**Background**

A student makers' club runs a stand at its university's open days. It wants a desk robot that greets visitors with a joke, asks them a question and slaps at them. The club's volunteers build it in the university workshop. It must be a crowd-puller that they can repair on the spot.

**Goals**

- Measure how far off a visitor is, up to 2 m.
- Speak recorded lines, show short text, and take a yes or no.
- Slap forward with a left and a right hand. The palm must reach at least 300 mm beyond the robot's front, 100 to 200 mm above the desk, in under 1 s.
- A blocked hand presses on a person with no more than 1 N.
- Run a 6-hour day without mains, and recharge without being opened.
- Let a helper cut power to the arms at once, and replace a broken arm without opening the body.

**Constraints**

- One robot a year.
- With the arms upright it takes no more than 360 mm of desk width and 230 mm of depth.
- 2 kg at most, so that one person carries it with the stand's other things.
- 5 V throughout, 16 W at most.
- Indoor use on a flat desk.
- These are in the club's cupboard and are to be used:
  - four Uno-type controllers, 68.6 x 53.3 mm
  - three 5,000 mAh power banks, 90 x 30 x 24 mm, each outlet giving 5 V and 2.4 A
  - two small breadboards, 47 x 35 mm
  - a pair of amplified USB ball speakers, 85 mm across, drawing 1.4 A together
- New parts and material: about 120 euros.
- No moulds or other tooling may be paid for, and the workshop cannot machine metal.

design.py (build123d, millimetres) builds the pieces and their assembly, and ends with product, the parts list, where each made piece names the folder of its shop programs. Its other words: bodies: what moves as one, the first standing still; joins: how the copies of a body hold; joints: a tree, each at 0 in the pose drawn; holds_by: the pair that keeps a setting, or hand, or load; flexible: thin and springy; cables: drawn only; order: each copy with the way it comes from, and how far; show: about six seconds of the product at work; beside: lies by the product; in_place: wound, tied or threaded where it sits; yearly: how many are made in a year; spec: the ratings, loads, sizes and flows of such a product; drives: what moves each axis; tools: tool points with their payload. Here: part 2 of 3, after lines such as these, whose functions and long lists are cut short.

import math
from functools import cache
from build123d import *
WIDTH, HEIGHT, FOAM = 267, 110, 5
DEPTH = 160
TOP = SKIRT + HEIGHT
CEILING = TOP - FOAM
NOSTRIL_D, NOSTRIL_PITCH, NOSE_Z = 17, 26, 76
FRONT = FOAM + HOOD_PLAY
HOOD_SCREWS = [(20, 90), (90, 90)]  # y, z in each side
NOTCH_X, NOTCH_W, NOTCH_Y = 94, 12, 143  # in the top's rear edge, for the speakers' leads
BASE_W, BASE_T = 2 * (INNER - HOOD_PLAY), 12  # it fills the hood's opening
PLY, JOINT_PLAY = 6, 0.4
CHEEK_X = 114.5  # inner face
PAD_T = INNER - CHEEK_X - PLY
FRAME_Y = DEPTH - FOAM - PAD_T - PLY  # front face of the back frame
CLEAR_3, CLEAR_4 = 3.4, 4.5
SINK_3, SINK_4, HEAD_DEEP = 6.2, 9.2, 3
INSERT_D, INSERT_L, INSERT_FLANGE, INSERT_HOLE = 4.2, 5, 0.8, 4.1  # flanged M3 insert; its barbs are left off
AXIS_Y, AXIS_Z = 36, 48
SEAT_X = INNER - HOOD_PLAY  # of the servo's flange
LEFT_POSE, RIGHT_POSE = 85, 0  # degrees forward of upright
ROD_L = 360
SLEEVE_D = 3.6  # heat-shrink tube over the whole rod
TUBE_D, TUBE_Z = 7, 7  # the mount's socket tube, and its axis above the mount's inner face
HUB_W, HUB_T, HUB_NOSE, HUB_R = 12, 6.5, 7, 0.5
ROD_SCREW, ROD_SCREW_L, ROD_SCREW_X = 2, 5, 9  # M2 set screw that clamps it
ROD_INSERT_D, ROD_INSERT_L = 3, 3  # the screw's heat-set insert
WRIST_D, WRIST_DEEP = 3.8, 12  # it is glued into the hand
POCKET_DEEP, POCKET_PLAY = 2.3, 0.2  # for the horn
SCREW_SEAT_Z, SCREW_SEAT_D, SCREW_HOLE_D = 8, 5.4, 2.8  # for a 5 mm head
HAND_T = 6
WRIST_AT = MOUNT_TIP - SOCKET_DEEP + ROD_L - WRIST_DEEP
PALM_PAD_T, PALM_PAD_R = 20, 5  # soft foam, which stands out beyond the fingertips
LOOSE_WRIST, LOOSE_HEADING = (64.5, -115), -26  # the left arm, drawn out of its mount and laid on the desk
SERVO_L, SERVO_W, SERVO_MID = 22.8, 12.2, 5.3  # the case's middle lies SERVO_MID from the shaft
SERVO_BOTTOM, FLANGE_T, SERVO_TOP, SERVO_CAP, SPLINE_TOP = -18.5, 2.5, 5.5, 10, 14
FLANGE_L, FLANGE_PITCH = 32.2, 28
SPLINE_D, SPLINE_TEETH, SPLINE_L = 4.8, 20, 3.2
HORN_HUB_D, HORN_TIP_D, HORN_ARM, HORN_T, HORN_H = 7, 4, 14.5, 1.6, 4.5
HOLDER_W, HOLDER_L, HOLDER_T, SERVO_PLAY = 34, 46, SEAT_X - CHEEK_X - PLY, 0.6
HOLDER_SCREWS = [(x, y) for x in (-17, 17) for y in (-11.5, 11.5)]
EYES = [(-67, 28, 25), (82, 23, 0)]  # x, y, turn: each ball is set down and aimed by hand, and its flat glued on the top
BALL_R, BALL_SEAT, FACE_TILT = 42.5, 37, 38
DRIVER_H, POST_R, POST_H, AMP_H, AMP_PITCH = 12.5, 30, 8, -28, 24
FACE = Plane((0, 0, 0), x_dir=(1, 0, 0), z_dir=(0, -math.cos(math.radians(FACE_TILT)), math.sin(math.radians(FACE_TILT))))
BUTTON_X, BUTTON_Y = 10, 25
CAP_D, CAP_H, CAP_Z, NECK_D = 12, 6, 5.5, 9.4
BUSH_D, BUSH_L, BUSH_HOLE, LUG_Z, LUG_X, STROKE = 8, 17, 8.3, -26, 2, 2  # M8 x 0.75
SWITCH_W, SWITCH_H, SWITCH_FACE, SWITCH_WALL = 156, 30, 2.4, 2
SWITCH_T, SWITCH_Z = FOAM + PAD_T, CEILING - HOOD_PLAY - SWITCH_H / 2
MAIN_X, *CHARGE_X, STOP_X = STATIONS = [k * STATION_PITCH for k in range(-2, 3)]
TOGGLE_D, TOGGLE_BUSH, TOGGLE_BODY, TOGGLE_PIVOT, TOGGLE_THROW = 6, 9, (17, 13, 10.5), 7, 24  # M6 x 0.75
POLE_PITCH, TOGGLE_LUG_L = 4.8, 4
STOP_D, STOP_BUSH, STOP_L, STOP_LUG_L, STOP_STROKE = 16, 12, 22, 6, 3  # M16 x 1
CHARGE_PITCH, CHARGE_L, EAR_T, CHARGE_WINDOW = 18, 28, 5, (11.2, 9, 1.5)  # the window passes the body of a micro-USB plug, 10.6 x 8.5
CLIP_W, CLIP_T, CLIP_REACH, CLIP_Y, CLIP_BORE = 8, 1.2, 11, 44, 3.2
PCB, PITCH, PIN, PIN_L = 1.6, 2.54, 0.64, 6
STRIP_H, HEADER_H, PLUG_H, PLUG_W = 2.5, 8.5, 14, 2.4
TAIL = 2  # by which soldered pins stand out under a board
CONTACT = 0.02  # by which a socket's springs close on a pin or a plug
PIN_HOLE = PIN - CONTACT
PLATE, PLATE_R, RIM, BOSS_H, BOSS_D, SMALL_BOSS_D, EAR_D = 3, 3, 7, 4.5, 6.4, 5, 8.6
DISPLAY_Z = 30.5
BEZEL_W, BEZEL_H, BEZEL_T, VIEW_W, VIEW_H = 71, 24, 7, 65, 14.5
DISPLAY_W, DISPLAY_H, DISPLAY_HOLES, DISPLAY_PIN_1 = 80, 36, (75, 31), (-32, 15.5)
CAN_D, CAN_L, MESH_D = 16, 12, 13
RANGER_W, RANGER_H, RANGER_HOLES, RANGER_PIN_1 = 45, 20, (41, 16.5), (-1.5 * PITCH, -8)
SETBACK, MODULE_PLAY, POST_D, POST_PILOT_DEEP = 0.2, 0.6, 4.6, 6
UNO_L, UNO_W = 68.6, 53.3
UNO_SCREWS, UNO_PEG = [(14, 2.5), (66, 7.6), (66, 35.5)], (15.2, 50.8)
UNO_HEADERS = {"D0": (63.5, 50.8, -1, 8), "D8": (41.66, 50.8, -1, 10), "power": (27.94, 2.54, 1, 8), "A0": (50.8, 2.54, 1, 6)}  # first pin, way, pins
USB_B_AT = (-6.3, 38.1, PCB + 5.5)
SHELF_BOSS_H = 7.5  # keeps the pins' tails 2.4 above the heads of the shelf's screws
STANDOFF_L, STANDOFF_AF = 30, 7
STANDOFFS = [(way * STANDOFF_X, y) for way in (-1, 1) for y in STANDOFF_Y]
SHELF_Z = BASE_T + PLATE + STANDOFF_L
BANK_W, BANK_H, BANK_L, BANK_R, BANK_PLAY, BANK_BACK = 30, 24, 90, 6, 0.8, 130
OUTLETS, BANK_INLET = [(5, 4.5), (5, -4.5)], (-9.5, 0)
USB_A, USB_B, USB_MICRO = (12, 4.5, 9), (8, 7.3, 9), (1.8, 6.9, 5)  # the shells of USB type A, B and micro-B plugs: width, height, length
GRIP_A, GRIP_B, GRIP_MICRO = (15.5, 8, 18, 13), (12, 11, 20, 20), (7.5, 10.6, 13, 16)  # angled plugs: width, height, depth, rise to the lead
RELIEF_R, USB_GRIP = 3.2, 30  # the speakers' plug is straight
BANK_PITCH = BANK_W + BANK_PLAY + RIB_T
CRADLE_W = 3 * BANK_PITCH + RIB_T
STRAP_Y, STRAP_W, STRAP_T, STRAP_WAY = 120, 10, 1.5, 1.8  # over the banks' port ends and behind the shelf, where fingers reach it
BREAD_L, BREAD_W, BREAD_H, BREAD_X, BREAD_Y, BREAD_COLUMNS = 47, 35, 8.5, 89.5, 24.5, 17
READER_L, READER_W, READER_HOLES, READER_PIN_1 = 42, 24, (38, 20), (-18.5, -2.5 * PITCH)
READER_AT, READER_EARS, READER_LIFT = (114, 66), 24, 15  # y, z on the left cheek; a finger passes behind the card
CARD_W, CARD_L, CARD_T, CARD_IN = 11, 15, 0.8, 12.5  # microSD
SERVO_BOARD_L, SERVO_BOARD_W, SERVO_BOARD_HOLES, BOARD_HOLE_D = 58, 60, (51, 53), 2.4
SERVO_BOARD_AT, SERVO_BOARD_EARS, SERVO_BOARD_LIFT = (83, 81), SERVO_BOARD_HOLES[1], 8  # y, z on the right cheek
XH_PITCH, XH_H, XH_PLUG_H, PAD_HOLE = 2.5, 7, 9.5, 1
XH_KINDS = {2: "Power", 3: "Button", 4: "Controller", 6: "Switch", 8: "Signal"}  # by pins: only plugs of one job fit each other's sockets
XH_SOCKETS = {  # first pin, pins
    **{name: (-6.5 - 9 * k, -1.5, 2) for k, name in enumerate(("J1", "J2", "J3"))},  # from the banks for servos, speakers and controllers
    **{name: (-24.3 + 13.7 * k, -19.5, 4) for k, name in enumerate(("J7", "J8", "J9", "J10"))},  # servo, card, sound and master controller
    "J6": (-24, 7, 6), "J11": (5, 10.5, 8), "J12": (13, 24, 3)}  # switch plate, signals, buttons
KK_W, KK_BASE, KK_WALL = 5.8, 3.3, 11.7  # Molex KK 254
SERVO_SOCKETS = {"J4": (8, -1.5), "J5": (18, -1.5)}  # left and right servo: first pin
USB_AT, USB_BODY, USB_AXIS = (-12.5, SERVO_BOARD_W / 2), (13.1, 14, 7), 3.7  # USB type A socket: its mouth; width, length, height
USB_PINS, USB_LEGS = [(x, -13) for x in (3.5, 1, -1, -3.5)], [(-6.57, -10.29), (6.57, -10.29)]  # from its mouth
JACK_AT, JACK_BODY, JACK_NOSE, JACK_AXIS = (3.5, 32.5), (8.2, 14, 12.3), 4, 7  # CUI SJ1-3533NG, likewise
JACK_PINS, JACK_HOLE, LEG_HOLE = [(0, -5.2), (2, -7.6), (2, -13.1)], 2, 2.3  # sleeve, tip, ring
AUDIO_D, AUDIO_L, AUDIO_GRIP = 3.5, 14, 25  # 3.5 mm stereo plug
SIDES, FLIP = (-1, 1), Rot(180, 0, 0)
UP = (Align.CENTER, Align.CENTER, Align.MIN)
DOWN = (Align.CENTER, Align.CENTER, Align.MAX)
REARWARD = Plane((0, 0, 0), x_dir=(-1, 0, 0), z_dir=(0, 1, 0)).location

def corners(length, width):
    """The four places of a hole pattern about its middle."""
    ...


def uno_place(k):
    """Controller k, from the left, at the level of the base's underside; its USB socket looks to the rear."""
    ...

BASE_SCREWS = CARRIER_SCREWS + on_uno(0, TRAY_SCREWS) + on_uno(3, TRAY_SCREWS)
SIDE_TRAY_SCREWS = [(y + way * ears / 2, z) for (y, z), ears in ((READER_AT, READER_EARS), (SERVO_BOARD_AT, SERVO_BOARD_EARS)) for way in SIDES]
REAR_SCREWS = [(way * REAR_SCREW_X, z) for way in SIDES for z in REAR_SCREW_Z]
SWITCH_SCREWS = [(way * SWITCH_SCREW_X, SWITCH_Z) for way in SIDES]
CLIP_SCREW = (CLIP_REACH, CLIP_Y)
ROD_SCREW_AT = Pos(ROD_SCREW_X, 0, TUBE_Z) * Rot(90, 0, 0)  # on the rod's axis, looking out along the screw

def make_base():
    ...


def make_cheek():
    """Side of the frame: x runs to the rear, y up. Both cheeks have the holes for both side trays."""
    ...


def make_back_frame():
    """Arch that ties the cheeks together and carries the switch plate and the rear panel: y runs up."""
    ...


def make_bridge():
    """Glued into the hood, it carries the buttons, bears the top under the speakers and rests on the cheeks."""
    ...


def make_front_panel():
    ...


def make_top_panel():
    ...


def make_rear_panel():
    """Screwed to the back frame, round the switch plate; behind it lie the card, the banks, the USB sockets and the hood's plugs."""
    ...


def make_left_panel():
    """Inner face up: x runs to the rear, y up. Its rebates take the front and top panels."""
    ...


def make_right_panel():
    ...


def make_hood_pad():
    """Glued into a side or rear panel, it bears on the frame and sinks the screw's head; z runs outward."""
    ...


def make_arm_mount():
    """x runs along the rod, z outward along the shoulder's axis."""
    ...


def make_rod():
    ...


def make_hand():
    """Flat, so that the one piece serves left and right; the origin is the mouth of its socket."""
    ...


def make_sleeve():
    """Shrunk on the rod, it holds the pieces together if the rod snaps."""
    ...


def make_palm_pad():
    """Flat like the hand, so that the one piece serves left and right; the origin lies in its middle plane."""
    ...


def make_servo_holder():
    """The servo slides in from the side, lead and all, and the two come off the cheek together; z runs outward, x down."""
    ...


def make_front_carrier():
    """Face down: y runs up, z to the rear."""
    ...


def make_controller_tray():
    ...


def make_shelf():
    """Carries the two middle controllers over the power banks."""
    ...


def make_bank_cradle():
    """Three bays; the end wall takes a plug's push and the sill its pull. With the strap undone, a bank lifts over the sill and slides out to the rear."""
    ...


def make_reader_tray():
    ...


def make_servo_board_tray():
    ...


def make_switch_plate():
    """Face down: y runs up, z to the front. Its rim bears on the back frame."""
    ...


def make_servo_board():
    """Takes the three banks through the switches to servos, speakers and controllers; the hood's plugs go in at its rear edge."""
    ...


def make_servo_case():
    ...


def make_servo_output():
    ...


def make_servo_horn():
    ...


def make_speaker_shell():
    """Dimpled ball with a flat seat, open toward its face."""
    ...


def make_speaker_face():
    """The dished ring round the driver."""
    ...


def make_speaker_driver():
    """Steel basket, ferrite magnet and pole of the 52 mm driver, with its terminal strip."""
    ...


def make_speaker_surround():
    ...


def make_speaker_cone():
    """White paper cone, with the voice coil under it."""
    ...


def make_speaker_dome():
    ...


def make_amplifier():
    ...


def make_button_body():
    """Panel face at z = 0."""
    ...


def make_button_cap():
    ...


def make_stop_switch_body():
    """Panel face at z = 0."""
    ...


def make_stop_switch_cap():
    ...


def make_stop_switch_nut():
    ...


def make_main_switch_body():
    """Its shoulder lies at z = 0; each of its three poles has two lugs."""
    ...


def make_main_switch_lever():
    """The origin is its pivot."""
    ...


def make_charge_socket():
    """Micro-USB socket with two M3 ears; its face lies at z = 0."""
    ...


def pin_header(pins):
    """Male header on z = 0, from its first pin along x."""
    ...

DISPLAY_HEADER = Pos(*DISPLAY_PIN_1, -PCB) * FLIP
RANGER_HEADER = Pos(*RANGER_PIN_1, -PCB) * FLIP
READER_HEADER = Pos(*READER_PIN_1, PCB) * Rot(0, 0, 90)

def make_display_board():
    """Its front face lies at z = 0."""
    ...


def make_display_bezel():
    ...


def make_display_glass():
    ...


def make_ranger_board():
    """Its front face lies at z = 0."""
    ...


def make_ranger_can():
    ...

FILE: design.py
def make_ranger_mesh():
    """Black liner of a transducer, closed by its gauze."""
    with BuildPart() as mesh:
        Cylinder(MESH_D / 2, 4, align=UP)
        with Locations((0, 0, 1)):
            Cylinder(MESH_D / 2 - 0.8, 2.6, align=UP, mode=Mode.SUBTRACT)
        with BuildSketch(Plane.XY.offset(3)):
            with Locations([at for at in GridLocations(1.4, 1.4, 7, 7).local_locations if at.position.length < 4.8]):
                Rectangle(0.9, 0.9)
        extrude(amount=1, mode=Mode.SUBTRACT)
    return mesh.part


# ---------------------------------------------------------------- bought: boards, power banks and plugs

def make_controller():
    with BuildPart() as uno:
        with BuildSketch():
            Polygon((0, 0), (66, 0), (66, 2.5), (UNO_L, 5.1), (UNO_L, 37.8), (66, 40.4), (66, 51.8), (64.5, UNO_W), (0, UNO_W), align=None)
        extrude(amount=PCB)
        with Locations(*UNO_SCREWS, UNO_PEG):
            Hole(1.6)
        for x, y, way, pins in UNO_HEADERS.values():
            with Locations((x + way * (pins - 1) * PITCH / 2, y, PCB)):
                Box(pins * PITCH, STRIP_H - 0.2, HEADER_H, align=UP)
            with Locations([(x + way * k * PITCH, y, PCB + HEADER_H) for k in range(pins)]):
                Box(PIN_HOLE, PIN_HOLE, PIN_L + 0.5, align=DOWN, mode=Mode.SUBTRACT)
            with Locations([(x + way * k * PITCH, y) for k in range(pins)]):
                Box(PIN, PIN, TAIL, align=DOWN)
        with Locations(Pos(*USB_B_AT) * Rot(0, -90, 0)):  # USB type B socket
            Box(11, 12, 16, align=DOWN)
            Box(USB_B[1] - CONTACT, USB_B[0] - CONTACT, USB_B[2], align=DOWN, mode=Mode.SUBTRACT)
        with Locations(Pos(-1.8, 7.7, PCB + 5.5) * Rot(0, -90, 0)):  # power jack
            Box(11, 9, 12.6, align=DOWN)
            Hole(3.15, 9)
        for x, y, length, width, height in ((46.5, 16.4, 35.5, 10, 7), (20, 34.5, 5, 5, 1), (18.5, 26, 11, 4.5, 3.5), (8, 17.5, 6.5, 6.5, 1.7),
                                            (6.3, 49.5, 6, 6, 3.5), (64.9, 27.9, 5, 7.6, 2.5)):  # chips, crystal, regulator, reset key, programming header
            with Locations((x, y, PCB)):
                Box(length, width, height, align=UP)
        with Locations((19, 9.5, PCB), (26, 9.5, PCB)):
            Cylinder(3.15, 5.5, align=UP)
    return uno.part


def bread_hole(column, row):
    """Rows 0 to 4 lie in front of the groove, rows 5 to 9 behind it."""
    return (column - (BREAD_COLUMNS - 1) / 2) * PITCH, (row - 5.5 + 2 * (row > 4)) * PITCH


def make_breadboard():
    with BuildPart() as board:
        with BuildSketch():
            RectangleRounded(BREAD_L, BREAD_W, 1.5)
        extrude(amount=BREAD_H)
        with Locations((0, 0, BREAD_H)):
            Box(BREAD_L - 8, 2.5, 3, align=DOWN, mode=Mode.SUBTRACT)
        with Locations([(*bread_hole(column, row), BREAD_H) for column in range(BREAD_COLUMNS) for row in range(10)]):
            Box(PIN_HOLE, PIN_HOLE, PIN_L + 0.5, align=DOWN, mode=Mode.SUBTRACT)
    return board.part


def make_resistor():
    """Stands upright in two neighbouring holes; its round leads are drawn square"""
    with BuildPart() as resistor:
        with Locations((0, 0, -PIN_L), (PITCH, 0, -PIN_L)):
            Box(PIN, PIN, PIN_L + 9, align=UP)
        with Locations((PITCH / 2, 0, 9)):
            Box(PITCH + PIN, PIN, PIN, align=UP)
        Cylinder(1.15, 6.3, align=UP)
    return resistor.part


def make_trimmer():
    with BuildPart() as trimmer:
        with Locations((PITCH, 1.2)):
            Box(7, 4.8, 6.5, align=UP)
        with Locations([(k * PITCH, 0) for k in range(3)]):
            Box(PIN, PIN, PIN_L, align=DOWN)
        with Locations((PITCH, 1.2, 6.5)):
            Cylinder(1.6, 1, align=UP)
            Box(0.6, 3.2, 1, align=UP, mode=Mode.SUBTRACT)
    return trimmer.part


def make_audio_jack():
    """Lies on its board; its mouth is over the origin and looks along y."""
    with BuildPart() as jack:
        with Locations((0, -JACK_NOSE)):
            Box(*JACK_BODY, align=(Align.CENTER, Align.MAX, Align.MIN))
        with Locations(Pos(0, 0, JACK_AXIS) * REARWARD):
            Cylinder(3, JACK_NOSE, align=DOWN)
            Hole((AUDIO_D - CONTACT) / 2, AUDIO_L + 0.3)
        with Locations(JACK_PINS):
            Box(1.5, 0.4, PCB + TAIL, align=DOWN)
    return jack.part


def make_speaker_socket():
    """USB type A, lying on its board; its mouth is over the origin and looks along y."""
    with BuildPart() as socket:
        Box(*USB_BODY, align=(Align.CENTER, Align.MAX, Align.MIN))
        with Locations(Pos(0, 0, USB_AXIS) * REARWARD):
            Box(USB_A[0] - CONTACT, USB_A[1] - CONTACT, USB_A[2], align=DOWN, mode=Mode.SUBTRACT)
        with Locations(USB_PINS + USB_LEGS):
            Box(PIN, PIN, PCB + TAIL, align=DOWN)
    return socket.part


def make_audio_plug():
    with BuildPart() as plug:
        with BuildSketch(Plane.XZ):
            Polygon((0, -AUDIO_L), (1, -AUDIO_L), (1.5, 1 - AUDIO_L), (1.25, 3.5 - AUDIO_L), (AUDIO_D / 2, 4.5 - AUDIO_L), (AUDIO_D / 2, 0),
                    (3.5, 0), (3.5, AUDIO_GRIP - 5), (2, AUDIO_GRIP), (0, AUDIO_GRIP), align=None)
        revolve(axis=Axis.Z)
    return plug.part


def make_card_reader():
    with BuildPart() as reader:
        Box(READER_L, READER_W, PCB, align=UP)
        with Locations(corners(*READER_HOLES)):
            Hole(1.15)
        with Locations((READER_L / 2 - 7.5, 0, PCB)):
            Box(15, 14.6, 2, align=UP)
        with Locations((READER_L / 2, 0, PCB + 1)):
            Box(2 * CARD_IN, CARD_W - CONTACT, CARD_T - CONTACT, mode=Mode.SUBTRACT)
        with Locations((-3, 4, PCB), (-3, -5, PCB)):
            Box(7, 4.5, 1.6, align=UP)
        with Locations(READER_HEADER):
            add(pin_header(6))
    return reader.part


def make_memory_card():
    with BuildPart() as card:
        Box(CARD_L, CARD_W, CARD_T, align=(Align.MIN, Align.CENTER, Align.CENTER))
    return card.part


def make_power_bank():
    """Its ports lie in the face z = 0: two USB type A outlets and a micro-USB inlet."""
    with BuildPart() as bank:
        with BuildSketch():
            RectangleRounded(BANK_W, BANK_H, BANK_R)
        extrude(amount=-BANK_L)
        chamfer(bank.edges().filter_by(Plane.XY), 0.8)
        with Locations([(-x, y) for x, y in OUTLETS]):
            Box(USB_A[0] - CONTACT, USB_A[1] - CONTACT, USB_A[2], align=DOWN, mode=Mode.SUBTRACT)
        with Locations((-BANK_INLET[0], BANK_INLET[1])):
            Box(USB_MICRO[0] - CONTACT, USB_MICRO[1] - CONTACT, USB_MICRO[2], align=DOWN, mode=Mode.SUBTRACT)
    return bank.part


def make_strap():
    with BuildPart() as strap:
        with BuildSketch(Plane.XZ) as section:
            with Locations((0, STRAP_WAY)):
                Rectangle(CRADLE_W, PLATE - STRAP_WAY + BANK_H, align=(Align.CENTER, Align.MIN))
            bundle = fillet(section.vertices().group_by(Axis.Y)[-1], BANK_R)
            offset(amount=STRAP_T)
            add(bundle, mode=Mode.SUBTRACT)
        extrude(amount=STRAP_W / 2, both=True)
    return strap.part


def lead_exit(grip):
    """Where the lead leaves an angled plug, with z along it."""
    return Pos(0, grip[3], grip[2] - RELIEF_R - 1) * Rot(-90, 0, 0)


def make_usb_plug(shell, grip):
    """Angled: the lead leaves along y."""
    width, height, depth, rise = grip
    with BuildPart() as plug:
        Box(*shell, align=DOWN)
        with BuildSketch():
            RectangleRounded(width, height, 2)
        extrude(amount=depth)
        with Locations(lead_exit(grip)):
            Cone(RELIEF_R, 2.2, rise, align=DOWN)
    return plug.part


def make_speaker_plug():
    with BuildPart() as plug:
        Box(*USB_A, align=DOWN)
        with BuildSketch():
            RectangleRounded(*GRIP_A[:2], 2)
        extrude(amount=USB_GRIP - 8)
        with Locations((0, 0, USB_GRIP)):
            Cone(RELIEF_R, 2.2, 8, align=DOWN)
    return plug.part


@cache
def make_jumper_plug(pins, male=True):
    """Crimp housing of 2.54 mm pitch, from its first pin along x; the wires leave its top."""
    places = [(k * PITCH, 0) for k in range(pins)]
    with BuildPart() as plug:
        with Locations(((pins - 1) * PITCH / 2, 0)):
            Box((pins - 1) * PITCH + PLUG_W, PLUG_W, PLUG_H, align=UP)
        with Locations(places):
            if male:
                Box(PIN, PIN, PIN_L, align=DOWN)
            else:
                Box(PIN_HOLE, PIN_HOLE, PIN_L + 0.5, align=UP, mode=Mode.SUBTRACT)
    return plug.part


def xh_section(pins, less=0.0):
    """A JST XH plug with its two keys."""
    with BuildSketch() as section:
        with Locations(((pins - 1) * XH_PITCH / 2, -0.6)):
            Rectangle(pins * XH_PITCH + 0.8 - less, 4 - less)
        with Locations((0, 1.4), ((pins - 1) * XH_PITCH, 1.4)):
            Rectangle(1, 1.2)
    return section.sketch


@cache
def make_xh_socket(pins):
    with BuildPart() as socket:
        with Locations(((pins - 1) * XH_PITCH / 2, -0.5)):
            Box(pins * XH_PITCH + 2.4, 5.8, XH_H, align=UP)
        extrude(Pos(0, 0, 2) * xh_section(pins, CONTACT), XH_H, dir=(0, 0, 1), mode=Mode.SUBTRACT)
        with Locations([(k * XH_PITCH, 0) for k in range(pins)]):
            Box(PIN, PIN, 3, align=DOWN)
    return socket.part


def make_servo_socket():
    """Ground, supply, pulses: the supply is the middle pin, so a plug turned round does no harm."""
    with BuildPart() as socket:
        with Locations((PITCH, 0)):
            Box(3 * PITCH, KK_W, KK_BASE, align=UP)
        with Locations((PITCH, -(KK_W + PLUG_W) / 4 - 0.1)):
            Box(2 * PITCH, (KK_W - PLUG_W) / 2 - 0.2, KK_WALL, align=UP)
        with Locations([(k * PITCH, 0, -3) for k in range(3)]):
            Box(PIN, PIN, 3 + KK_BASE + PIN_L, align=UP)
    return socket.part


@cache
def make_xh_plug(pins):
    with BuildPart() as plug:
        extrude(Pos(0, 0, 2) * xh_section(pins), XH_PLUG_H - 2, dir=(0, 0, 1))
    return plug.part


# ---------------------------------------------------------------- bought: fasteners

def cross_recess(head_d):
    with BuildSketch() as cross:
        Rectangle(0.5 * head_d, 0.12 * head_d)
        Rectangle(0.12 * head_d, 0.5 * head_d)
    return cross.sketch


def make_pan_screw(d, length, head_d, head_h, pointed=True):
    tip_r, tip_l = (0.1 * d, 0.8 * d) if pointed else (0.38 * d, 0.12 * d)
    with BuildPart() as screw:
        with BuildSketch(Plane.XZ) as section:
            Polygon((0, -length), (tip_r, -length), (d / 2, tip_l - length), (d / 2, 0), (head_d / 2, 0), (head_d / 2, head_h), (0, head_h), align=None)
            fillet(section.vertices().group_by(Axis.X)[-1].sort_by(Axis.Y)[-1], 0.5 * head_h)
        revolve(axis=Axis.Z)
        extrude(Pos(0, 0, head_h) * cross_recess(head_d), 0.6 * head_h, dir=(0, 0, -1), mode=Mode.SUBTRACT)
    return screw.part


def make_countersunk_screw(d, length, head_d, wood):
    tip_r, tip_l = (0.1, 1.2 * d) if wood else (0.4 * d, 0.1 * d)
    with BuildPart() as screw:
        with BuildSketch(Plane.XZ):
            Polygon((0, -length), (tip_r, -length), (d / 2, tip_l - length), (d / 2, (d - head_d) / 2), (head_d / 2, 0), (0, 0), align=None)
        revolve(axis=Axis.Z)
        with BuildSketch():
            if wood:
                add(cross_recess(head_d))
            else:
                RegularPolygon(0.31 * d, 6, major_radius=False)
        extrude(amount=-0.45 * d, mode=Mode.SUBTRACT)
    return screw.part


def make_hexagon(across_flats, height, thread):
    """A nut or a standoff."""
    with BuildPart() as nut:
        with BuildSketch():
            RegularPolygon(across_flats / 2, 6, major_radius=False, rotation=30)
            Circle(thread / 2, mode=Mode.SUBTRACT)
        extrude(amount=height)
    return nut.part


def make_rod_screw():
    """Its top face lies at z = 0."""
    with BuildPart() as screw:
        Cylinder(ROD_SCREW / 2, ROD_SCREW_L, align=DOWN)
        chamfer(screw.edges().group_by(Axis.Z)[0], 0.25)
        with BuildSketch():
            RegularPolygon(0.45, 6, major_radius=False)
        extrude(amount=-2, mode=Mode.SUBTRACT)
    return screw.part


def make_rod_insert():
    """Its knurl is left off"""
    with BuildPart() as insert:
        Cylinder(ROD_INSERT_D / 2, ROD_INSERT_L, align=DOWN)
        Hole(ROD_SCREW / 2)
    return insert.part


def make_button_spacer():
    with BuildPart() as spacer:
        Cylinder(CAP_D / 2, FOAM, align=UP)
        Hole(BUSH_HOLE / 2)
    return spacer.part


def make_insert():
    """The screw draws its flange against the frame's inner face, z = 0."""
    with BuildPart() as insert:
        Cylinder(INSERT_D / 2, INSERT_L, align=DOWN)
        chamfer(insert.edges().group_by(Axis.Z)[0], 0.3)
        Cylinder(3.5, INSERT_FLANGE, align=UP)
        Hole(1.5)
    return insert.part


def make_cable_clip():
    """Its screw hole lies at the origin, and the leads run along y."""
    with BuildPart() as clip:
        with BuildSketch(Plane.XZ):
            with Locations((-CLIP_REACH, 0)):
                Rectangle(CLIP_REACH + CLIP_W / 2, 2 * CLIP_T, align=(Align.MIN, Align.MIN))
            with Locations((-CLIP_REACH, CLIP_BORE / 2 + CLIP_T)):
                Circle(CLIP_BORE / 2 + CLIP_T)
                Circle(CLIP_BORE / 2, mode=Mode.SUBTRACT)
        extrude(amount=CLIP_W / 2, both=True)
        Hole(CLEAR_3 / 2)
    return clip.part


# ---------------------------------------------------------------- places; pairs are left, right

UPRIGHT = Rot(90, 0, 0)  # a flat piece stands up, with its z toward the viewer
ENDWISE = Plane.YZ.location  # a flat piece stands along the depth, with its z to the right

servos = [Plane((way * SEAT_X, AXIS_Y, AXIS_Z), x_dir=(0, 0, -1), z_dir=(way, 0, 0)).location for way in SIDES]
holders = [servo * Pos(SERVO_MID, 0, -HOLDER_T) for servo in servos]
shoulders = [Pos(way * SEAT_X, AXIS_Y, AXIS_Z) * Rot(pose, 0, 0) * Plane((0, 0, 0), x_dir=(0, 0, 1), z_dir=(way, 0, 0)).location
             for way, pose in zip(SIDES, (LEFT_POSE, RIGHT_POSE))]
mounts = [shoulder * Pos(0, 0, SPLINE_TOP - SPLINE_L + HORN_H - POCKET_DEEP) for shoulder in shoulders]
LOOSE_LEAN = math.degrees(math.atan((HAND_T - SLEEVE_D) / 2 / (ROD_L - WRIST_DEEP)))
wrists = [Pos(*LOOSE_WRIST) * Rot(0, 0, LOOSE_HEADING) * Rot(0, -LOOSE_LEAN, 0) * Pos(0, 0, HAND_T / 2),
          mounts[1] * Pos(WRIST_AT, 0, TUBE_Z) * Rot(90, 0, 0)]  # in its mount: palm forward, thumb inward
palms = [wrist * Pos(0, 0, -way * (HAND_T + PALM_PAD_T) / 2) for way, wrist in zip(SIDES, wrists)]  # the loose hand lies palm up

balls = [Pos(x, y, TOP + BALL_SEAT) * Rot(0, 0, turn) for x, y, turn in EYES]
faces = [ball * FACE.location for ball in balls]
amplifier = faces[1] * Pos(0, 0, AMP_H)
buttons = [Pos(way * BUTTON_X, BUTTON_Y, TOP) for way in SIDES]
stop = Pos(STOP_X, DEPTH, SWITCH_Z) * REARWARD
main, *chargers = [Pos(x, DEPTH - SWITCH_FACE, SWITCH_Z) * REARWARD for x in (MAIN_X, *CHARGE_X)]
toggle = main * Pos(0, 0, TOGGLE_PIVOT) * Rot(-TOGGLE_THROW / 2, 0, 0)  # up is on
clip = Pos(*CLIP_SCREW, CEILING - PLY) * FLIP
pads = [Pos(way * (CHEEK_X + PLY), y, z) * Rot(0, way * 90, 0) for way in SIDES for y, z in HOOD_SCREWS]
pads += [Pos(x, FRAME_Y + PLY, z) * REARWARD for x, z in REAR_SCREWS]
holder_feet = [holder * Pos(x, y) for holder in holders for x, y in HOLDER_SCREWS]
display = Pos(0, FRONT + SETBACK + BEZEL_T, DISPLAY_Z) * UPRIGHT
ranger = Pos(0, FRONT + SETBACK + CAN_L, NOSE_Z) * UPRIGHT
cans = [ranger * Pos(way * NOSTRIL_PITCH / 2, 0) for way in SIDES]

unos = [Pos(0, 0, PLATE + (SHELF_Z + SHELF_BOSS_H if k in (1, 2) else BASE_T + BOSS_H)) * uno_place(k) for k in range(4)]
CARD, SOUND, MASTER, MOTION = unos
banks = [Pos(k * BANK_PITCH, BANK_BACK, BASE_T + PLATE + BANK_H / 2) * REARWARD for k in (-1, 0, 1)]
outlets, bank_inlets = [[bank * Pos(-x, y) for bank in banks] for x, y in (OUTLETS[0], BANK_INLET)]
inlets = [uno * Pos(*USB_B_AT) * Rot(0, -90, 0) * Rot(0, 0, -90) for uno in unos]
breadboards = [Pos(way * BREAD_X, BREAD_Y, BASE_T) for way in SIDES]
side_trays = [Plane((-CHEEK_X, *READER_AT), x_dir=(0, 1, 0), z_dir=(1, 0, 0)).location,
              Plane((CHEEK_X, *SERVO_BOARD_AT), x_dir=(0, 0, 1), z_dir=(-1, 0, 0)).location]
tray_screws = [Pos(way * (CHEEK_X + PLY), y, z) * Rot(0, way * 90, 0) for way, (y, z) in zip((-1, -1, 1, 1), SIDE_TRAY_SCREWS)]
reader, servo_board = [tray * Pos(0, 0, PLATE + lift) for tray, lift in zip(side_trays, (READER_LIFT, SERVO_BOARD_LIFT))]
sockets = {name: servo_board * Pos(x, y, PCB) for name, (x, y, *_) in (XH_SOCKETS | SERVO_SOCKETS | {"J13": USB_AT, "J14": JACK_AT}).items()}
speaker_plug, audio_plug = [sockets[name] * Pos(0, 0, axis) * REARWARD for name, axis in (("J13", USB_AXIS), ("J14", JACK_AXIS))]


def in_header(uno, header, pin):
    x, y, way, _ = UNO_HEADERS[header]
    return uno * Pos(x + way * pin * PITCH, y, PCB + HEADER_H) * Rot(0, 0, 90 - 90 * way)


def in_bread(side, column, row):
    return breadboards[side] * Pos(*bread_hole(column, row), BREAD_H)


# Left breadboard: columns 10 to 13 in front are the display's VSS, V0, VDD and A.
# Right breadboard: columns 2 to 5 in front are 5 V, trigger, echo and ground.
# The two supply plugs fill their headers: they can't sit a hole off, and turned round they meet only 3V3 and RESET.
JUMPER_PLUGS = {  # pins, place, what it is pushed into
    **{f"serial {k}": (2, in_header(uno, "D0", 0), f"Controller-{k + 1}") for k, uno in enumerate(unos)},
    "master supply": (8, in_header(MASTER, "power", 0), "Controller-3"),
    "master inputs": (2, in_header(MASTER, "D8", 0), "Controller-3"),
    "reader supply": (8, in_header(CARD, "power", 0), "Controller-1"),
    "left link": (3, in_bread(0, 10, 1), "Breadboard-1"),
    "right link": (4, in_bread(1, 2, 2), "Breadboard-2"),
    "inputs": (4, in_bread(1, 2, 1), "Breadboard-2"),
    "sensor": (4, in_bread(1, 2, 0), "Breadboard-2"),
    "buttons": (2, in_header(MASTER, "D8", 3), "Controller-3"),
    "display supply": (4, in_bread(0, 10, 0), "Breadboard-1"),
    "reader data": (4, in_header(CARD, "D8", 2), "Controller-1"),
    "display data": (6, in_header(MASTER, "D0", 2), "Controller-3"),
    "audio": (6, in_header(SOUND, "D8", 1), "Controller-2"),
    "pulses": (6, in_header(MOTION, "D8", 1), "Controller-4"),
}
plugs = {name: place for name, (_, place, _) in JUMPER_PLUGS.items()} | {
    "display": display * DISPLAY_HEADER * Pos(0, 0, STRIP_H), "ranger": ranger * RANGER_HEADER * Pos(0, 0, STRIP_H),
    "reader": reader * READER_HEADER * Pos(0, 0, STRIP_H), **{name: sockets[name] * Pos(0, 0, KK_BASE) for name in SERVO_SOCKETS}}


def jumper_plugs(pins):
    return [place * make_jumper_plug(pins) for n, place, _ in JUMPER_PLUGS.values() if n == pins]


def xh_places(pins):
    return [sockets[name] for name, (_, _, n) in XH_SOCKETS.items() if n == pins]


if __name__ == "__main__":
    cheek, holder, tray = make_cheek(), make_servo_holder(), make_controller_tray()
    mount, rod, hand, rod_insert, rod_screw = make_arm_mount(), make_rod(), make_hand(), make_rod_insert(), make_rod_screw()
    sleeve, palm_pad = make_sleeve(), make_palm_pad()
    case, output, horn = make_servo_case(), make_servo_output(), make_servo_horn()
    shell, dish, driver = make_speaker_shell(), make_speaker_face(), make_speaker_driver()
    surround, cone, dome = make_speaker_surround(), make_speaker_cone(), make_speaker_dome()
    button, cap, nut = make_button_body(), make_button_cap(), make_hexagon(13, 4, BUSH_D)
    can, mesh, controller, bank = make_ranger_can(), make_ranger_mesh(), make_controller(), make_power_bank()
    breadboard, standoff, charger = make_breadboard(), make_hexagon(STANDOFF_AF, STANDOFF_L, 4), make_charge_socket()
    usb_a, usb_b, usb_micro = make_usb_plug(USB_A, GRIP_A), make_usb_plug(USB_B, GRIP_B), make_usb_plug(USB_MICRO, GRIP_MICRO)
    servo_socket, pad, insert, spacer = make_servo_socket(), make_hood_pad(), make_insert(), make_button_spacer()
    wood_screw, standoff_screw = make_countersunk_screw(3, 12, 6, True), make_countersunk_screw(4, 25, 9, False)
    shelf_screw, horn_screw = make_pan_screw(4, 12, 8, 3.1, False), make_pan_screw(2.5, 12, 5, 2.1, False)
    hood_screw, holder_screw, charge_screw = [make_pan_screw(3, length, 5.6, 2.4, False) for length in (16, 10, 6)]
    frame_screw, short_screw = make_pan_screw(2.9, 13, 5.5, 2.4), make_pan_screw(2.9, 8, 5.5, 2.4)
    servo_screw, board_screw, ranger_screw = make_pan_screw(2.2, 9.5, 4.2, 1.8), make_pan_screw(2.2, 6.5, 4.2, 1.8), make_pan_screw(1.7, 6, 3.2, 1.4)
    SUNK = 0.1  # countersunk heads lie under the face

    assembly = Compound(children=[
        Pos() * make_base(),  # Base-1
        Pos(-CHEEK_X - PLY, 0) * ENDWISE * cheek,  # Cheek-1
        Pos(CHEEK_X, 0) * ENDWISE * cheek,  # Cheek-2
        Pos(0, FRAME_Y + PLY) * UPRIGHT * make_back_frame(),  # Back frame-1
        *[at * Pos(0, 0, -PLY) * FLIP * insert for at in holder_feet + pads],  # Insert

        Pos(0, 0, CEILING - PLY) * make_bridge(),  # Bridge-1
        Pos(0, FOAM) * UPRIGHT * make_front_panel(),  # Front panel-1
        Pos(0, 0, CEILING) * make_top_panel(),  # Top panel-1
        Pos(0, DEPTH) * UPRIGHT * make_rear_panel(),  # Rear panel-1
        Pos(-WIDTH / 2, 0) * ENDWISE * make_left_panel(),  # Left panel-1
        Pos(WIDTH / 2, 0) * ENDWISE * Rot(0, 180, 0) * make_right_panel(),  # Right panel-1
        *[at * pad for at in pads],  # Hood pad
        *[at * Pos(0, 0, PAD_T + FOAM - HEAD_DEEP) * hood_screw for at in pads],  # Hood screw

        *[at * holder for at in holders],  # Servo holder
        *[at * Pos(0, 0, HOLDER_T - HEAD_DEEP) * holder_screw for at in holder_feet],  # Holder screw
        *[at * case for at in servos],  # Servo case

        *[at * Pos(SERVO_MID + way * FLANGE_PITCH / 2, 0, FLANGE_T) * servo_screw for at in servos for way in SIDES],  # Servo screw
        *[at * output for at in shoulders],  # Servo output
        *[at * Pos(0, 0, SPLINE_TOP - SPLINE_L) * horn for at in shoulders],  # Servo horn
        *[at * mount for at in mounts],  # Arm mount
        *[at * Pos(0, 0, SCREW_SEAT_Z) * horn_screw for at in mounts],  # Horn screw
        *[at * Pos(WRIST_DEEP - ROD_L, 0) * rod for at in wrists],  # Rod
        *[at * Pos(WRIST_DEEP - ROD_L, 0) * sleeve for at in wrists],  # Sleeve
        *[at * ROD_SCREW_AT * Pos(0, 0, HUB_W / 2) * rod_insert for at in mounts],  # Rod insert
        *[at * ROD_SCREW_AT * Pos(0, 0, SLEEVE_D / 2 + ROD_SCREW_L) * rod_screw for at in mounts],  # Rod screw
        *[at * hand for at in wrists],  # Hand
        *[at * palm_pad for at in palms],  # Palm pad

        *[at * shell for at in balls],  # Speaker shell
        *[at * dish for at in faces],  # Speaker face
        *[at * driver for at in faces],  # Speaker driver
        *[at * surround for at in faces],  # Speaker surround
        *[at * cone for at in faces],  # Speaker cone
        *[at * dome for at in faces],  # Speaker dome
        amplifier * make_amplifier(),  # Amplifier-1
        *[at * FLIP * spacer for at in buttons],  # Button spacer
        *[at * button for at in buttons],  # Button body
        *[at * cap for at in buttons],  # Button cap
        *[at * Pos(0, 0, -FOAM - PLY) * FLIP * nut for at in buttons],  # Button nut
        clip * make_cable_clip(),  # Button lead clip-1
        clip * Pos(0, 0, 2 * CLIP_T) * short_screw,  # Clip screw-1

        Pos(0, DEPTH, SWITCH_Z) * UPRIGHT * make_switch_plate(),  # Switch plate-1
        *[Pos(x, FRAME_Y, z) * UPRIGHT * frame_screw for x, z in SWITCH_SCREWS],  # Switch plate screw
        stop * make_stop_switch_body(),  # Stop switch body-1
        stop * make_stop_switch_cap(),  # Stop switch cap-1
        stop * Pos(0, 0, -SWITCH_FACE) * FLIP * make_stop_switch_nut(),  # Stop switch nut-1
        main * make_main_switch_body(),  # Main switch body-1
        toggle * make_main_switch_lever(),  # Main switch lever-1
        main * Pos(0, 0, SWITCH_FACE) * make_hexagon(10, 3, TOGGLE_D),  # Main switch nut-1
        *[at * charger for at in chargers],  # Charge socket
        *[at * Pos(way * CHARGE_PITCH / 2, 0, SWITCH_FACE) * charge_screw for at in chargers for way in SIDES],  # Charge socket screw

        Pos(0, FRONT) * REARWARD * make_front_carrier(),  # Front carrier-1
        display * make_display_board(),  # Display board-1
        display * make_display_bezel(),  # Display bezel-1
        display * make_display_glass(),  # Display glass-1
        ranger * make_ranger_board(),  # Ranger board-1
        *[at * can for at in cans],  # Ranger can
        *[at * Pos(0, 0, CAN_L - 4.5) * mesh for at in cans],  # Ranger mesh
        *[ranger * Pos(x, y, -PCB) * FLIP * ranger_screw for x, y in corners(*RANGER_HOLES)],  # Ranger screw
        *[display * Pos(x, y, -PCB) * FLIP * board_screw for x, y in corners(*DISPLAY_HOLES)],  # Board screw
        *[Pos(x, y, BASE_T + PLATE - SUNK) * wood_screw for x, y in BASE_SCREWS],  # Base screw

        Pos(0, 0, BASE_T) * make_bank_cradle(),  # Bank cradle-1
        *[at * bank for at in banks],  # Power bank
        Pos(0, STRAP_Y, BASE_T) * make_strap(),  # Strap-1
        *[Pos(x, y, BASE_T + PLATE) * standoff for x, y in STANDOFFS],  # Standoff
        *[Pos(x, y, SUNK) * FLIP * standoff_screw for x, y in STANDOFFS],  # Standoff screw
        Pos(0, 0, SHELF_Z) * make_shelf(),  # Shelf-1
        *[Pos(x, y, SHELF_Z + PLATE) * shelf_screw for x, y in STANDOFFS],  # Shelf screw
        *[Pos(0, 0, BASE_T) * uno_place(k) * tray for k in (0, 3)],  # Controller tray
        *[at * controller for at in unos],  # Controller
        *[at * Pos(x, y, PCB) * short_screw for at in unos for x, y in UNO_SCREWS],  # Controller screw
        *[at * breadboard for at in breadboards],  # Breadboard
        in_bread(0, 12, 2) * make_resistor(),  # Backlight resistor-1
        in_bread(0, 10, 4) * make_trimmer(),  # Trimmer-1

        side_trays[0] * make_reader_tray(),  # Reader tray-1
        side_trays[1] * make_servo_board_tray(),  # Servo board tray-1
        *[at * frame_screw for at in tray_screws],  # Tray screw
        reader * make_card_reader(),  # Card reader-1
        reader * Pos(READER_L / 2 - CARD_IN, 0, PCB + 1) * make_memory_card(),  # Memory card-1
        *[reader * Pos(x, y, PCB) * board_screw for x, y in corners(*READER_HOLES)],  # Board screw
        servo_board * make_servo_board(),  # Servo board-1
        *[servo_board * Pos(x, y, PCB) * board_screw for x, y in corners(*SERVO_BOARD_HOLES)],  # Board screw
        *[at * make_xh_socket(2) for at in xh_places(2)],  # Power socket
        *[at * make_xh_plug(2) for at in xh_places(2)],  # Power plug
        *[at * make_xh_socket(3) for at in xh_places(3)],  # Button socket
        *[at * make_xh_plug(3) for at in xh_places(3)],  # Button plug
        *[at * make_xh_socket(4) for at in xh_places(4)],  # Controller socket
        *[at * make_xh_plug(4) for at in xh_places(4)],  # Controller plug
        *[at * make_xh_socket(6) for at in xh_places(6)],  # Switch socket
        *[at * make_xh_plug(6) for at in xh_places(6)],  # Switch plug
        *[at * make_xh_socket(8) for at in xh_places(8)],  # Signal socket
        *[at * make_xh_plug(8) for at in xh_places(8)],  # Signal plug
        *[sockets[name] * servo_socket for name in SERVO_SOCKETS],  # Servo socket
        *[plugs[name] * make_jumper_plug(3, False) for name in SERVO_SOCKETS],  # Servo plug
        sockets["J13"] * make_speaker_socket(),  # Speaker socket-1
        speaker_plug * make_speaker_plug(),  # Speaker plug-1
        sockets["J14"] * make_audio_jack(),  # Audio jack-1
        audio_plug * make_audio_plug(),  # Audio plug-1

        *[at * usb_a for at in outlets],  # USB A plug
        *[at * usb_b for at in inlets],  # USB B plug
        *[at * usb_micro for at in bank_inlets],  # Charge plug
        plugs["display"] * make_jumper_plug(16, False),  # Display plug-1
        plugs["ranger"] * make_jumper_plug(4, False),  # Ranger plug-1
        plugs["reader"] * make_jumper_plug(6, False),  # Reader plug-1
        *jumper_plugs(2),  # Jumper plug 2 way
        *jumper_plugs(3),  # Jumper plug 3 way
        *jumper_plugs(4),  # Jumper plug 4 way
        *jumper_plugs(6),  # Jumper plug 6 way
        *jumper_plugs(8),  # Jumper plug 8 way
    ])


# ---------------------------------------------------------------- wiring

def spot(place, x=0.0, y=0.0, z=0.0):
    return (place * Pos(x, y, z)).position


def cable(d, colour, *points):
    """A cable along straight runs between points, each corner rounded as widely as its runs allow, but from no more than 12 mm away."""
    points = [Vector(p) for p in points]
    runs = [b - a for a, b in zip(points, points[1:])]
    room = [run.length * (0.95 if k in (0, len(runs) - 1) else 0.48) for k, run in enumerate(runs)]
    through = [(points[0], runs[0])]
    for k, corner in enumerate(points[1:-1]):
        before, after = runs[k].normalized(), runs[k + 1].normalized()
        cut = min(room[k], room[k + 1], 12)
        through += [(corner - before * cut, before), (corner + after * cut, after)]
    through.append((points[-1], runs[-1]))
    return {"d": d, "finish": f"{colour} plastic",
            "through": [["box", [round(v, 2) for v in p], [round(v, 3) for v in way.normalized()]] for p, way in through]}


def wires(ends, colours, out, via=(), d=1.2):
    """Wires side by side; each leaves its two terminals along their z by out, and passes the points via."""
    return [cable(d, colour, a.position, spot(a, z=out[0] + 0.6 * k), *[Vector(p) + Vector(1, 1, 1) * (0.75 * d * k) for p in via],
                  spot(b, z=out[1] + 0.6 * k), b.position) for k, ((a, b), colour) in enumerate(zip(ends, colours.split()))]


def pin(plug, k):
    return plugs[plug] * Pos(k * PITCH, 0, PLUG_H)


def between(first, pins, second, others):
    return [(pin(first, a), pin(second, b)) for a, b in zip(pins, others)]


def xh_pin(socket, k):
    return sockets[socket] * Pos(k * XH_PITCH, 0, XH_PLUG_H)


def lug(switch, way):
    return switch * Pos(way * LUG_X, 0, LUG_Z) * FLIP


def main_lug(pole, way):
    return main * Pos((pole - 1) * POLE_PITCH, way * POLE_PITCH / 2, -TOGGLE_BODY[2] - TOGGLE_LUG_L) * FLIP


def stop_lug(way):
    return stop * Pos(way * STOP_D / 4, 0, -STOP_L - STOP_LUG_L) * FLIP


def usb_lead(colour, plug, grip, rise, via, socket, x):
    """From an angled plug up to the height rise, past the points via, and along x into the first two ways of an XH plug."""
    start, end = spot(plug * lead_exit(grip)), xh_pin(socket, 0.5).position
    return cable(3, colour, start, (start.X, start.Y, rise), *via, (x, end.Y, end.Z), end)


def over_the_top(side, across, d, x):
    """From inside a ball out of its back, along the top, and to where the lead turns down through its notch."""
    out, level = [spot(faces[side], across, 0, h) for h in (AMP_H, -BALL_R)], TOP + d / 2 + 0.2
    return [out[0], out[1] + (out[1] - out[0]) * ((out[1].Z - level) / (out[0].Z - out[1].Z)), (x, DEPTH - FOAM - 3, level)]


def terminal(side, way, back):
    """A point on the way to a driver's terminal, from behind."""
    return spot(faces[side], 2 * way, -20.5, 1.9 - back)


def cables():
    # banks to the servo board, and the charging sockets to the banks
    leads = [usb_lead("black", outlet, GRIP_A, z, [(x, y, z)], socket, x)
             for outlet, socket, (x, y, z) in zip(outlets, ("J3", "J2", "J1"), ((78, 151, 56), (74, 147.5, 55), (70, 144, 54.5)))]
    for charger, inlet in zip(chargers, bank_inlets):
        start, end = spot(charger, z=-CHARGE_L), spot(inlet * lead_exit(GRIP_MICRO))
        leads.append(cable(3, "black", start, (start.X, 118, start.Z), (start.X, 118, 78), (start.X, end.Y, 72), (end.X, end.Y, 51), end))
    # each controller's lead: 5 V to its USB socket, and RX and TX for the serial ring
    for k, socket, rise, via, x, serial in ((3, "J7", 57, [(80, 116, 56)], 80, ((6, 9), [(84, 47, 50)])), (0, "J8", 59, [(-45, 119, 50), (62, 119, 50)], 62, ((50, 12), [(58, 44, 92)])),
                                            (1, "J9", 93, [(-17, 108, 97), (66, 108, 97)], 66, ((10, 15), [(58, 50, 88)])), (2, "J10", 93, [(44, 112, 101)], 74, ((12, 9), []))):
        leads.append(usb_lead("#1c4fa8", inlets[k], GRIP_B, rise, via, socket, x))
        leads += wires([(pin(f"serial {k}", n), xh_pin(socket, 2 + n)) for n in (0, 1)], "white green", *serial)
    # main switch in all three rails; the stop switch follows it in the servos' rail
    leads += wires([(xh_pin("J6", k), main_lug(k // 2, SIDES[k % 2])) for k in range(5)], "orange orange purple purple red", (7, 12), [(80, 100, 104), (-40, 100, 104)], 1.6)
    leads += wires([(main_lug(2, 1), stop_lug(1))], "red", (30, 15), d=1.6) + wires([(stop_lug(-1), xh_pin("J6", 5))], "red", (12, 14), d=1.6)
    # signals: sleeve, ring and tip from the sound controller; pulses and the rail's state for the servo controller; buttons to the master
    leads += wires([(pin("audio", a), xh_pin("J11", k)) for k, a in enumerate((5, 1, 0))], "black red white", (10, 20))
    leads += wires([(pin("pulses", a), xh_pin("J11", k)) for k, a in ((3, 0), (6, 2), (7, 1))], "yellow grey orange", (4.5, 13), [(83, 92, 48)])
    leads += wires([(pin("buttons", a), xh_pin("J11", 4 + a)) for a in (0, 1)], "blue purple", (12, 16))
    for servo, header, rise, via in zip(servos, SERVO_SOCKETS, (30, 44), ([(-70, 56, 99), (60, 56, 99)], [(74, 56, 102)])):
        exits = [servo * Pos(SERVO_MID - SERVO_L / 2, y, SERVO_BOTTOM + 2) * Rot(0, -90, 0) for y in (-1.2, 0, 1.2)]
        leads += wires([(at, pin(header, k)) for k, at in enumerate(exits)], "#5a3218 red orange", (rise, 10), via)
    # display: data from the master, supply, contrast and backlight from the left breadboard; R/W and K are looped to VSS
    leads += wires(between("display", (3, 5, 10, 11, 12, 13), "display data", range(6)), "white yellow green blue purple grey", (7, 9), [(20, 37, 62), (34, 38, 87)])
    leads += wires(between("display", (0, 2, 1, 14), "display supply", range(4)), "black blue red orange", (7, 26), [(-36, 36, 62)])
    leads += wires(between("display", (4, 15), "display", (0, 4)), "black black", (6, 6))
    leads += wires(between("left link", (0, 2), "right link", (3, 0)), "black red", (24, 24))
    # ranger to the right breadboard, and on to the master
    leads += wires(between("ranger", range(4), "sensor", range(4)), "red yellow green black", (8, 34))
    leads += wires(between("inputs", (1, 2), "master inputs", (0, 1)) + between("inputs", (0, 3), "master supply", (4, 5)), "yellow green red black", (59, 14))
    # buttons: through their clip, and in a loop that reaches out of the back frame, to their plug at the board's rear edge
    level = CEILING - PLY - CLIP_T - CLIP_BORE / 2
    for start, k, colour, x, z in ((lug(buttons[0], -1), 0, "blue", -0.7, 0.4), (lug(buttons[1], -1), 1, "black", 0, -0.8), (lug(buttons[1], 1), 2, "purple", 0.7, 0.4)):
        below, end = spot(start, z=8), xh_pin("J12", k)
        leads.append(cable(1.4, colour, start.position, below, (x, 32, below.Z), (x, 32, level + z), (x, 66, level + z), (x - 30, 90 + x, 110 + z), (68, 116 + x, 110 + z),
                           spot(end, z=18), end.position))
    leads += wires([(lug(buttons[0], 1), lug(buttons[1], -1))], "black", (6, 6), d=1.4)
    # card reader
    leads += wires(between("reader", (5, 3, 2, 4), "reader data", range(4)), "yellow green blue white", (8, 10))
    leads += wires(between("reader", (0, 1), "reader supply", (5, 4)), "black red", (6, 6), [(-70, 78, 51)])
    # speakers: the USB and the audio lead come down behind the back frame to their plugs; the link between the balls hangs in a bight under the switch plate
    for across, d, end in ((2, 2.5, spot(speaker_plug, z=USB_GRIP)), (-0.5, 2.5, spot(audio_plug, z=AUDIO_GRIP))):
        way_out = over_the_top(1, across, d, end.X)
        leads.append(cable(d, "black", *way_out, (*way_out[-1][:2], end.Z), end))
    for way, colour in ((-1, "black"), (1, "red")):
        right, left = over_the_top(1, -2.4, 1.2, NOTCH_X - 3 + 0.6 * way), over_the_top(0, 0.6 * way, 1.2, -NOTCH_X - 0.6 * way)
        leads.append(cable(1.2, "black", *right, *[(*turn[:2], 76 - 0.6 * way) for turn in (right[-1], left[-1])], *left[::-1], terminal(0, way, 16), terminal(0, way, 0)))
        leads.append(cable(1.2, colour, *[spot(amplifier, 2 * way, -3, PCB + z) for z in (0, 8)], terminal(1, way, 21), terminal(1, way, 0)))
    return leads


# ---------------------------------------------------------------- product

def copies(name, last, first=1):
    return [f"{name}-{k}" for k in range(first, last + 1)]


def put(names, way, travel=30):
    return {"put": [names] if isinstance(names, str) else names, "from": list(way), "travel": travel}


def group(name, first, *steps):
    return {"group": name, "steps": [{"put": [first] if isinstance(first, str) else first}, *steps]}


def made(folder, material, finish):
    return {"folder": folder, "material": material, "finish": finish}


def bought(name, finish, material, grams, **more):
    return {"bought": name, "finish": finish, "material": material, "grams": grams, **more}


def thread(male, d, pitch, start, end):
    return {"threads": [{"male": male, "d": d, "pitch": pitch, "from": [0, 0, start], "to": [0, 0, end]}]}


ABOVE, BELOW, AHEAD, BEHIND, LEFT, RIGHT = (0, 0, 1), (0, 0, -1), (0, -1, 0), (0, 1, 0), (-1, 0, 0), (1, 0, 0)
WHITE, BLACK, BIRCH = "#e2e0d6 plastic", "#121214 plastic", "plywood"
SERVO = "MG90S metal-gear micro servo 5 V 0.7 A"
SPEAKERS = "USB ball speaker 5 V 1.4 A, 3 W each, 4 ohm, amplified pair"
DISPLAY = "1602 character display module 5 V 25 mA, blue backlight"
RANGER = "HC-SR04 ultrasonic sensor module 5 V 15 mA"
BUTTON = "panel push button M8, momentary, 1 A"
STOP = "mushroom stop switch M16, normally closed, latching, twist to release, 3 A"
MAIN = "toggle switch M6, three poles, on-off, 3 A"
SPEAKER_PARTS = [f"Speaker {part}" for part in ("shell", "face", "driver", "surround", "cone", "dome")]
PLUGGED = [(f"Jumper plug {pins} way-{k + 1}", host) for pins in (2, 3, 4, 6, 8)
           for k, host in enumerate(host for n, _, host in JUMPER_PLUGS.values() if n == pins)]
ON_BOARD = [(f"{kind} plug-{k + 1}", f"{kind} socket-{k + 1}") for pins, kind in XH_KINDS.items() for k in range(len(xh_places(pins)))]
ON_BOARD += [*zip(copies("Servo plug", 2), copies("Servo socket", 2)), ("Speaker plug-1", "Speaker socket-1"), ("Audio plug-1", "Audio jack-1")]
HOOD_PLUGS = ("Button plug-1", "Speaker plug-1", "Audio plug-1")
REAR_INSERTS, REAR_PADS = copies("Insert", 16, 13), copies("Hood pad", 8, 5)
ARM_NAMES = ("left", "right")
SHOULDER_PARTS = ("Servo output", "Servo horn", "Arm mount", "Horn screw", "Rod insert", "Rod screw")


def cheek_inserts(n):
    """Four for the servo holder, two for the hood."""
    return copies("Insert", 4 * n, 4 * n - 3) + copies("Insert", 2 * n + 8, 2 * n + 7)


def cheek_steps(n, inward):
    return [group(f"{ARM_NAMES[n - 1]} cheek", f"Cheek-{n}", put(cheek_inserts(n), inward)), put(f"@{ARM_NAMES[n - 1]} cheek", ABOVE)]


def tray_steps(n, out, inward, tray, board, *board_steps):
    """A small board goes in with its tray, and is screwed on from outside the cheek."""
    return [group(tray, f"{tray}-1", *board_steps, put(board, inward), put(copies("Board screw", 4 * n + 4, 4 * n + 1), inward)),
            {"put": [f"@{tray}"], "path": [[2 * v for v in inward], [0, 0, 70]]}, put(copies("Tray screw", 2 * n, 2 * n - 1), out)]


def arm_steps(n, way):
    """The sleeved rod is put in its place, its hand glued on, and the foam stuck to the palm."""
    rod, along = f"{ARM_NAMES[n - 1]} rod", wrists[n - 1].x_axis.direction
    return [group(rod, f"Rod-{n}", put(f"Sleeve-{n}", along)), put(f"@{rod}", way), put(f"Hand-{n}", along),
            put(f"Palm pad-{n}", -SIDES[n - 1] * wrists[n - 1].z_axis.direction)]


def shoulder_steps(n, out, *arm):
    """Servo and mount go on from outside, when all else is in the frame."""
    side, across = ARM_NAMES[n - 1], (mounts[n - 1] * ROD_SCREW_AT).z_axis.direction
    return [group(f"{side} servo", f"Servo holder-{n}", put([f"Servo case-{n}", f"Servo output-{n}"], holders[n - 1].y_axis.direction),
                  put(copies("Servo screw", 2 * n, 2 * n - 1), out)),
            put(f"@{side} servo", out), put(copies("Holder screw", 4 * n, 4 * n - 3), out), put(f"Servo horn-{n}", out),
            group(f"{side} arm", f"Arm mount-{n}", put(f"Rod insert-{n}", across), *arm, put(f"Rod screw-{n}", across)),
            put(f"@{side} arm", out), put(f"Horn screw-{n}", out)]


def wall_steps(n, out, inward, panel):
    return [group(panel, f"{panel}-1", put(copies("Hood pad", 2 * n, 2 * n - 1), inward)), put(f"@{panel}", out)]


def button_joint(name, place, stroke=STROKE):
    return {"name": name, "type": "slide", "on": "box", "moves": name, "at": list(place.position), "axis": list(place.z_axis.direction), "range": [-stroke, 0]}


product = {
    "name": "Slapping desk robot",
    "yearly": 1,
    "pieces": {
        "Base": made("base", "plywood", BIRCH),
        "Cheek": made("cheek", "plywood", BIRCH),
        "Back frame": made("back_frame", "plywood", BIRCH),
        "Bridge": made("bridge", "plywood", BIRCH),
        # The five panels are paper-faced foam-core board
        "Front panel": made("front_panel", "foam", WHITE),
        "Top panel": made("top_panel", "foam", WHITE),
        "Rear panel": made("rear_panel", "foam", WHITE),
        "Left panel": made("left_panel", "foam", WHITE),
        "Right panel": made("right_panel", "foam", WHITE),
        "Hood pad": made("hood_pad", "PLA", WHITE),
        "Arm mount": made("arm_mount", "PLA", BLACK),
        "Rod": made("rod", "beech", "beech"),
        "Hand": made("hand", "PLA", "#f1eee0 plastic"),
        "Servo holder": made("servo_holder", "PLA", BLACK),
        "Front carrier": made("front_carrier", "PLA", BLACK),
        "Controller tray": made("controller_tray", "PLA", BLACK),
        "Shelf": made("shelf", "PLA", BLACK),
        "Bank cradle": made("bank_cradle", "PLA", BLACK),
        "Reader tray": made("reader_tray", "PLA", BLACK),
        "Servo board tray": made("servo_board_tray", "PLA", BLACK),
        "Switch plate": made("switch_plate", "PLA", WHITE),
        "Servo board": made("servo_board", "FR4", "green plastic"),
        "Sleeve": bought("PVC heat-shrink tube 3.2 to 1.6 mm, 360 mm long", BLACK, "PVC", 1.5),
        "Palm pad": bought("soft polyurethane foam 20 mm, 25 kg/m3, self-adhesive", "#f1eee0 plastic", "foam", 1.3),
        "Servo case": bought(SERVO, BLACK, "ABS", 12),
        "Servo output": bought(SERVO, "brass", "brass C360", 1.4, **thread(False, 2.5, 0.45, SPLINE_TOP, SPLINE_TOP - 7)),
        "Servo horn": bought("one-armed servo horn, 20 teeth", BLACK, "PA6", 0.3),
        "Speaker shell": bought(SPEAKERS, "#17181b plastic", "ABS", 46),
        "Speaker face": bought(SPEAKERS, "#0e0f12 plastic", "ABS", 7),
        "Speaker driver": bought(SPEAKERS, "zinc steel", "steel DC01", 55),
        "Speaker surround": bought(SPEAKERS, "black rubber", "rubber", 0.6),
        "Speaker cone": bought(SPEAKERS, "#f2f0e4 plastic", "card", 1),
        "Speaker dome": bought(SPEAKERS, "#050506 plastic", "PET", 0.3),
        "Amplifier": bought(SPEAKERS, "green plastic", "FR4", 4),
        "Button body": bought(BUTTON, BLACK, "PA6", 2.5, **thread(True, BUSH_D, 0.75, 0, -BUSH_L)),
        "Button cap": bought(BUTTON, "#08080a plastic", "ABS", 0.5),
        "Stop switch body": bought(STOP, BLACK, "PA6", 7, **thread(True, STOP_D, 1, 0, -STOP_BUSH)),
        "Stop switch cap": bought(STOP, "red plastic", "ABS", 4),
        "Stop switch nut": bought("ring nut M16 x 1", BLACK, "PA6", 0.8, **thread(False, STOP_D, 1, 0, 5)),
        "Main switch body": bought(MAIN, "#2458c4 plastic", "PA6", 7, **thread(True, TOGGLE_D, 0.75, TOGGLE_BUSH, 0)),
        "Main switch lever": bought(MAIN, "chrome", "brass C360", 0.8),
        "Charge socket": bought("micro-USB panel socket 5 V 2 A, moulded on its lead", BLACK, "PVC", 4, threads=[
            {"male": False, "d": 3, "pitch": 0.5, "from": [way * CHARGE_PITCH / 2, 0, 0], "to": [way * CHARGE_PITCH / 2, 0, -EAR_T]} for way in SIDES]),
        "Charge plug": bought("micro-USB plug, angled, moulded on its lead", BLACK, "PVC", 2),
        "Display board": bought(DISPLAY, "#14663a plastic", "FR4", 11),
        "Display bezel": bought(DISPLAY, "#0a0a0c paint", "steel DC01", 7),
        "Display glass": bought(DISPLAY, "#00a8ff plastic", "glass", 15),
        "Ranger board": bought(RANGER, "#1c4fa8 plastic", "FR4", 4),
        "Ranger can": bought(RANGER, "aluminium", "aluminium 5052-H32", 2),
        "Ranger mesh": bought(RANGER, "#1a1a1a plastic", "ABS", 0.2),
        "Controller": bought("Uno R3 controller board 5 V 50 mA", "#0b7285 plastic", "FR4", 25),
        "Card reader": bought("microSD card reader module 5 V 80 mA, push-push socket", "#1c4fa8 plastic", "FR4", 5),
        "Memory card": bought("microSD card", BLACK, "ABS", 0.3),
        "Power bank": bought("power bank 5000 mAh, always on, two USB outlets 5 V 2.4 A, with protection and thermistor", "#b9bec4 plastic", "ABS", 105),
        "Strap": bought("hook-and-loop strap 10 x 300", "#b3261e plastic", "fabric", 2) | {"flexible": True},
        "Breadboard": bought("solderless breadboard, 170 points, adhesive back", "white plastic", "ABS", 13),
        "Backlight resistor": bought("resistor 220 ohm 0.25 W", "#c9b183 plastic", "ceramic", 0.2),
        "Audio jack": bought("3.5 mm stereo socket CUI SJ1-3533NG", BLACK, "PA6", 1),
        "Audio plug": bought("3.5 mm stereo plug, moulded on its lead", BLACK, "PVC", 2),
        "Trimmer": bought("contrast trimmer 10 kohm", "#2458c4 plastic", "PA6", 0.5),
        "USB A plug": bought("USB type A plug, angled, moulded on its lead", BLACK, "PVC", 5),
        "USB B plug": bought("USB type B plug, angled, moulded on its lead", "#1c4fa8 plastic", "PVC", 5),
        "Speaker plug": bought("USB type A plug, moulded on its lead", BLACK, "PVC", 5),
        "Speaker socket": bought("USB type A socket Stewart SS-52100-001", "zinc steel", "steel DC01", 2),
        **{f"{kind} socket": bought(f"JST B{pins}B-XH-A socket 3 A", "white plastic", "PA6", 0.15 * pins) for pins, kind in XH_KINDS.items()},
        **{f"{kind} plug": bought(f"JST XHP-{pins} plug 3 A", "white plastic", "PA6", 0.1 * pins) for pins, kind in XH_KINDS.items()},
        "Servo socket": bought("Molex KK 254 socket, 3 way, 4 A", "white plastic", "PA6", 0.4),
        "Servo plug": bought("servo plug 3 way, 2.54 mm", BLACK, "PA6", 0.4),
        "Display plug": bought("crimp plug 16 way, 2.54 mm", BLACK, "PA6", 2),
        "Ranger plug": bought("crimp plug 4 way, 2.54 mm", BLACK, "PA6", 0.5),
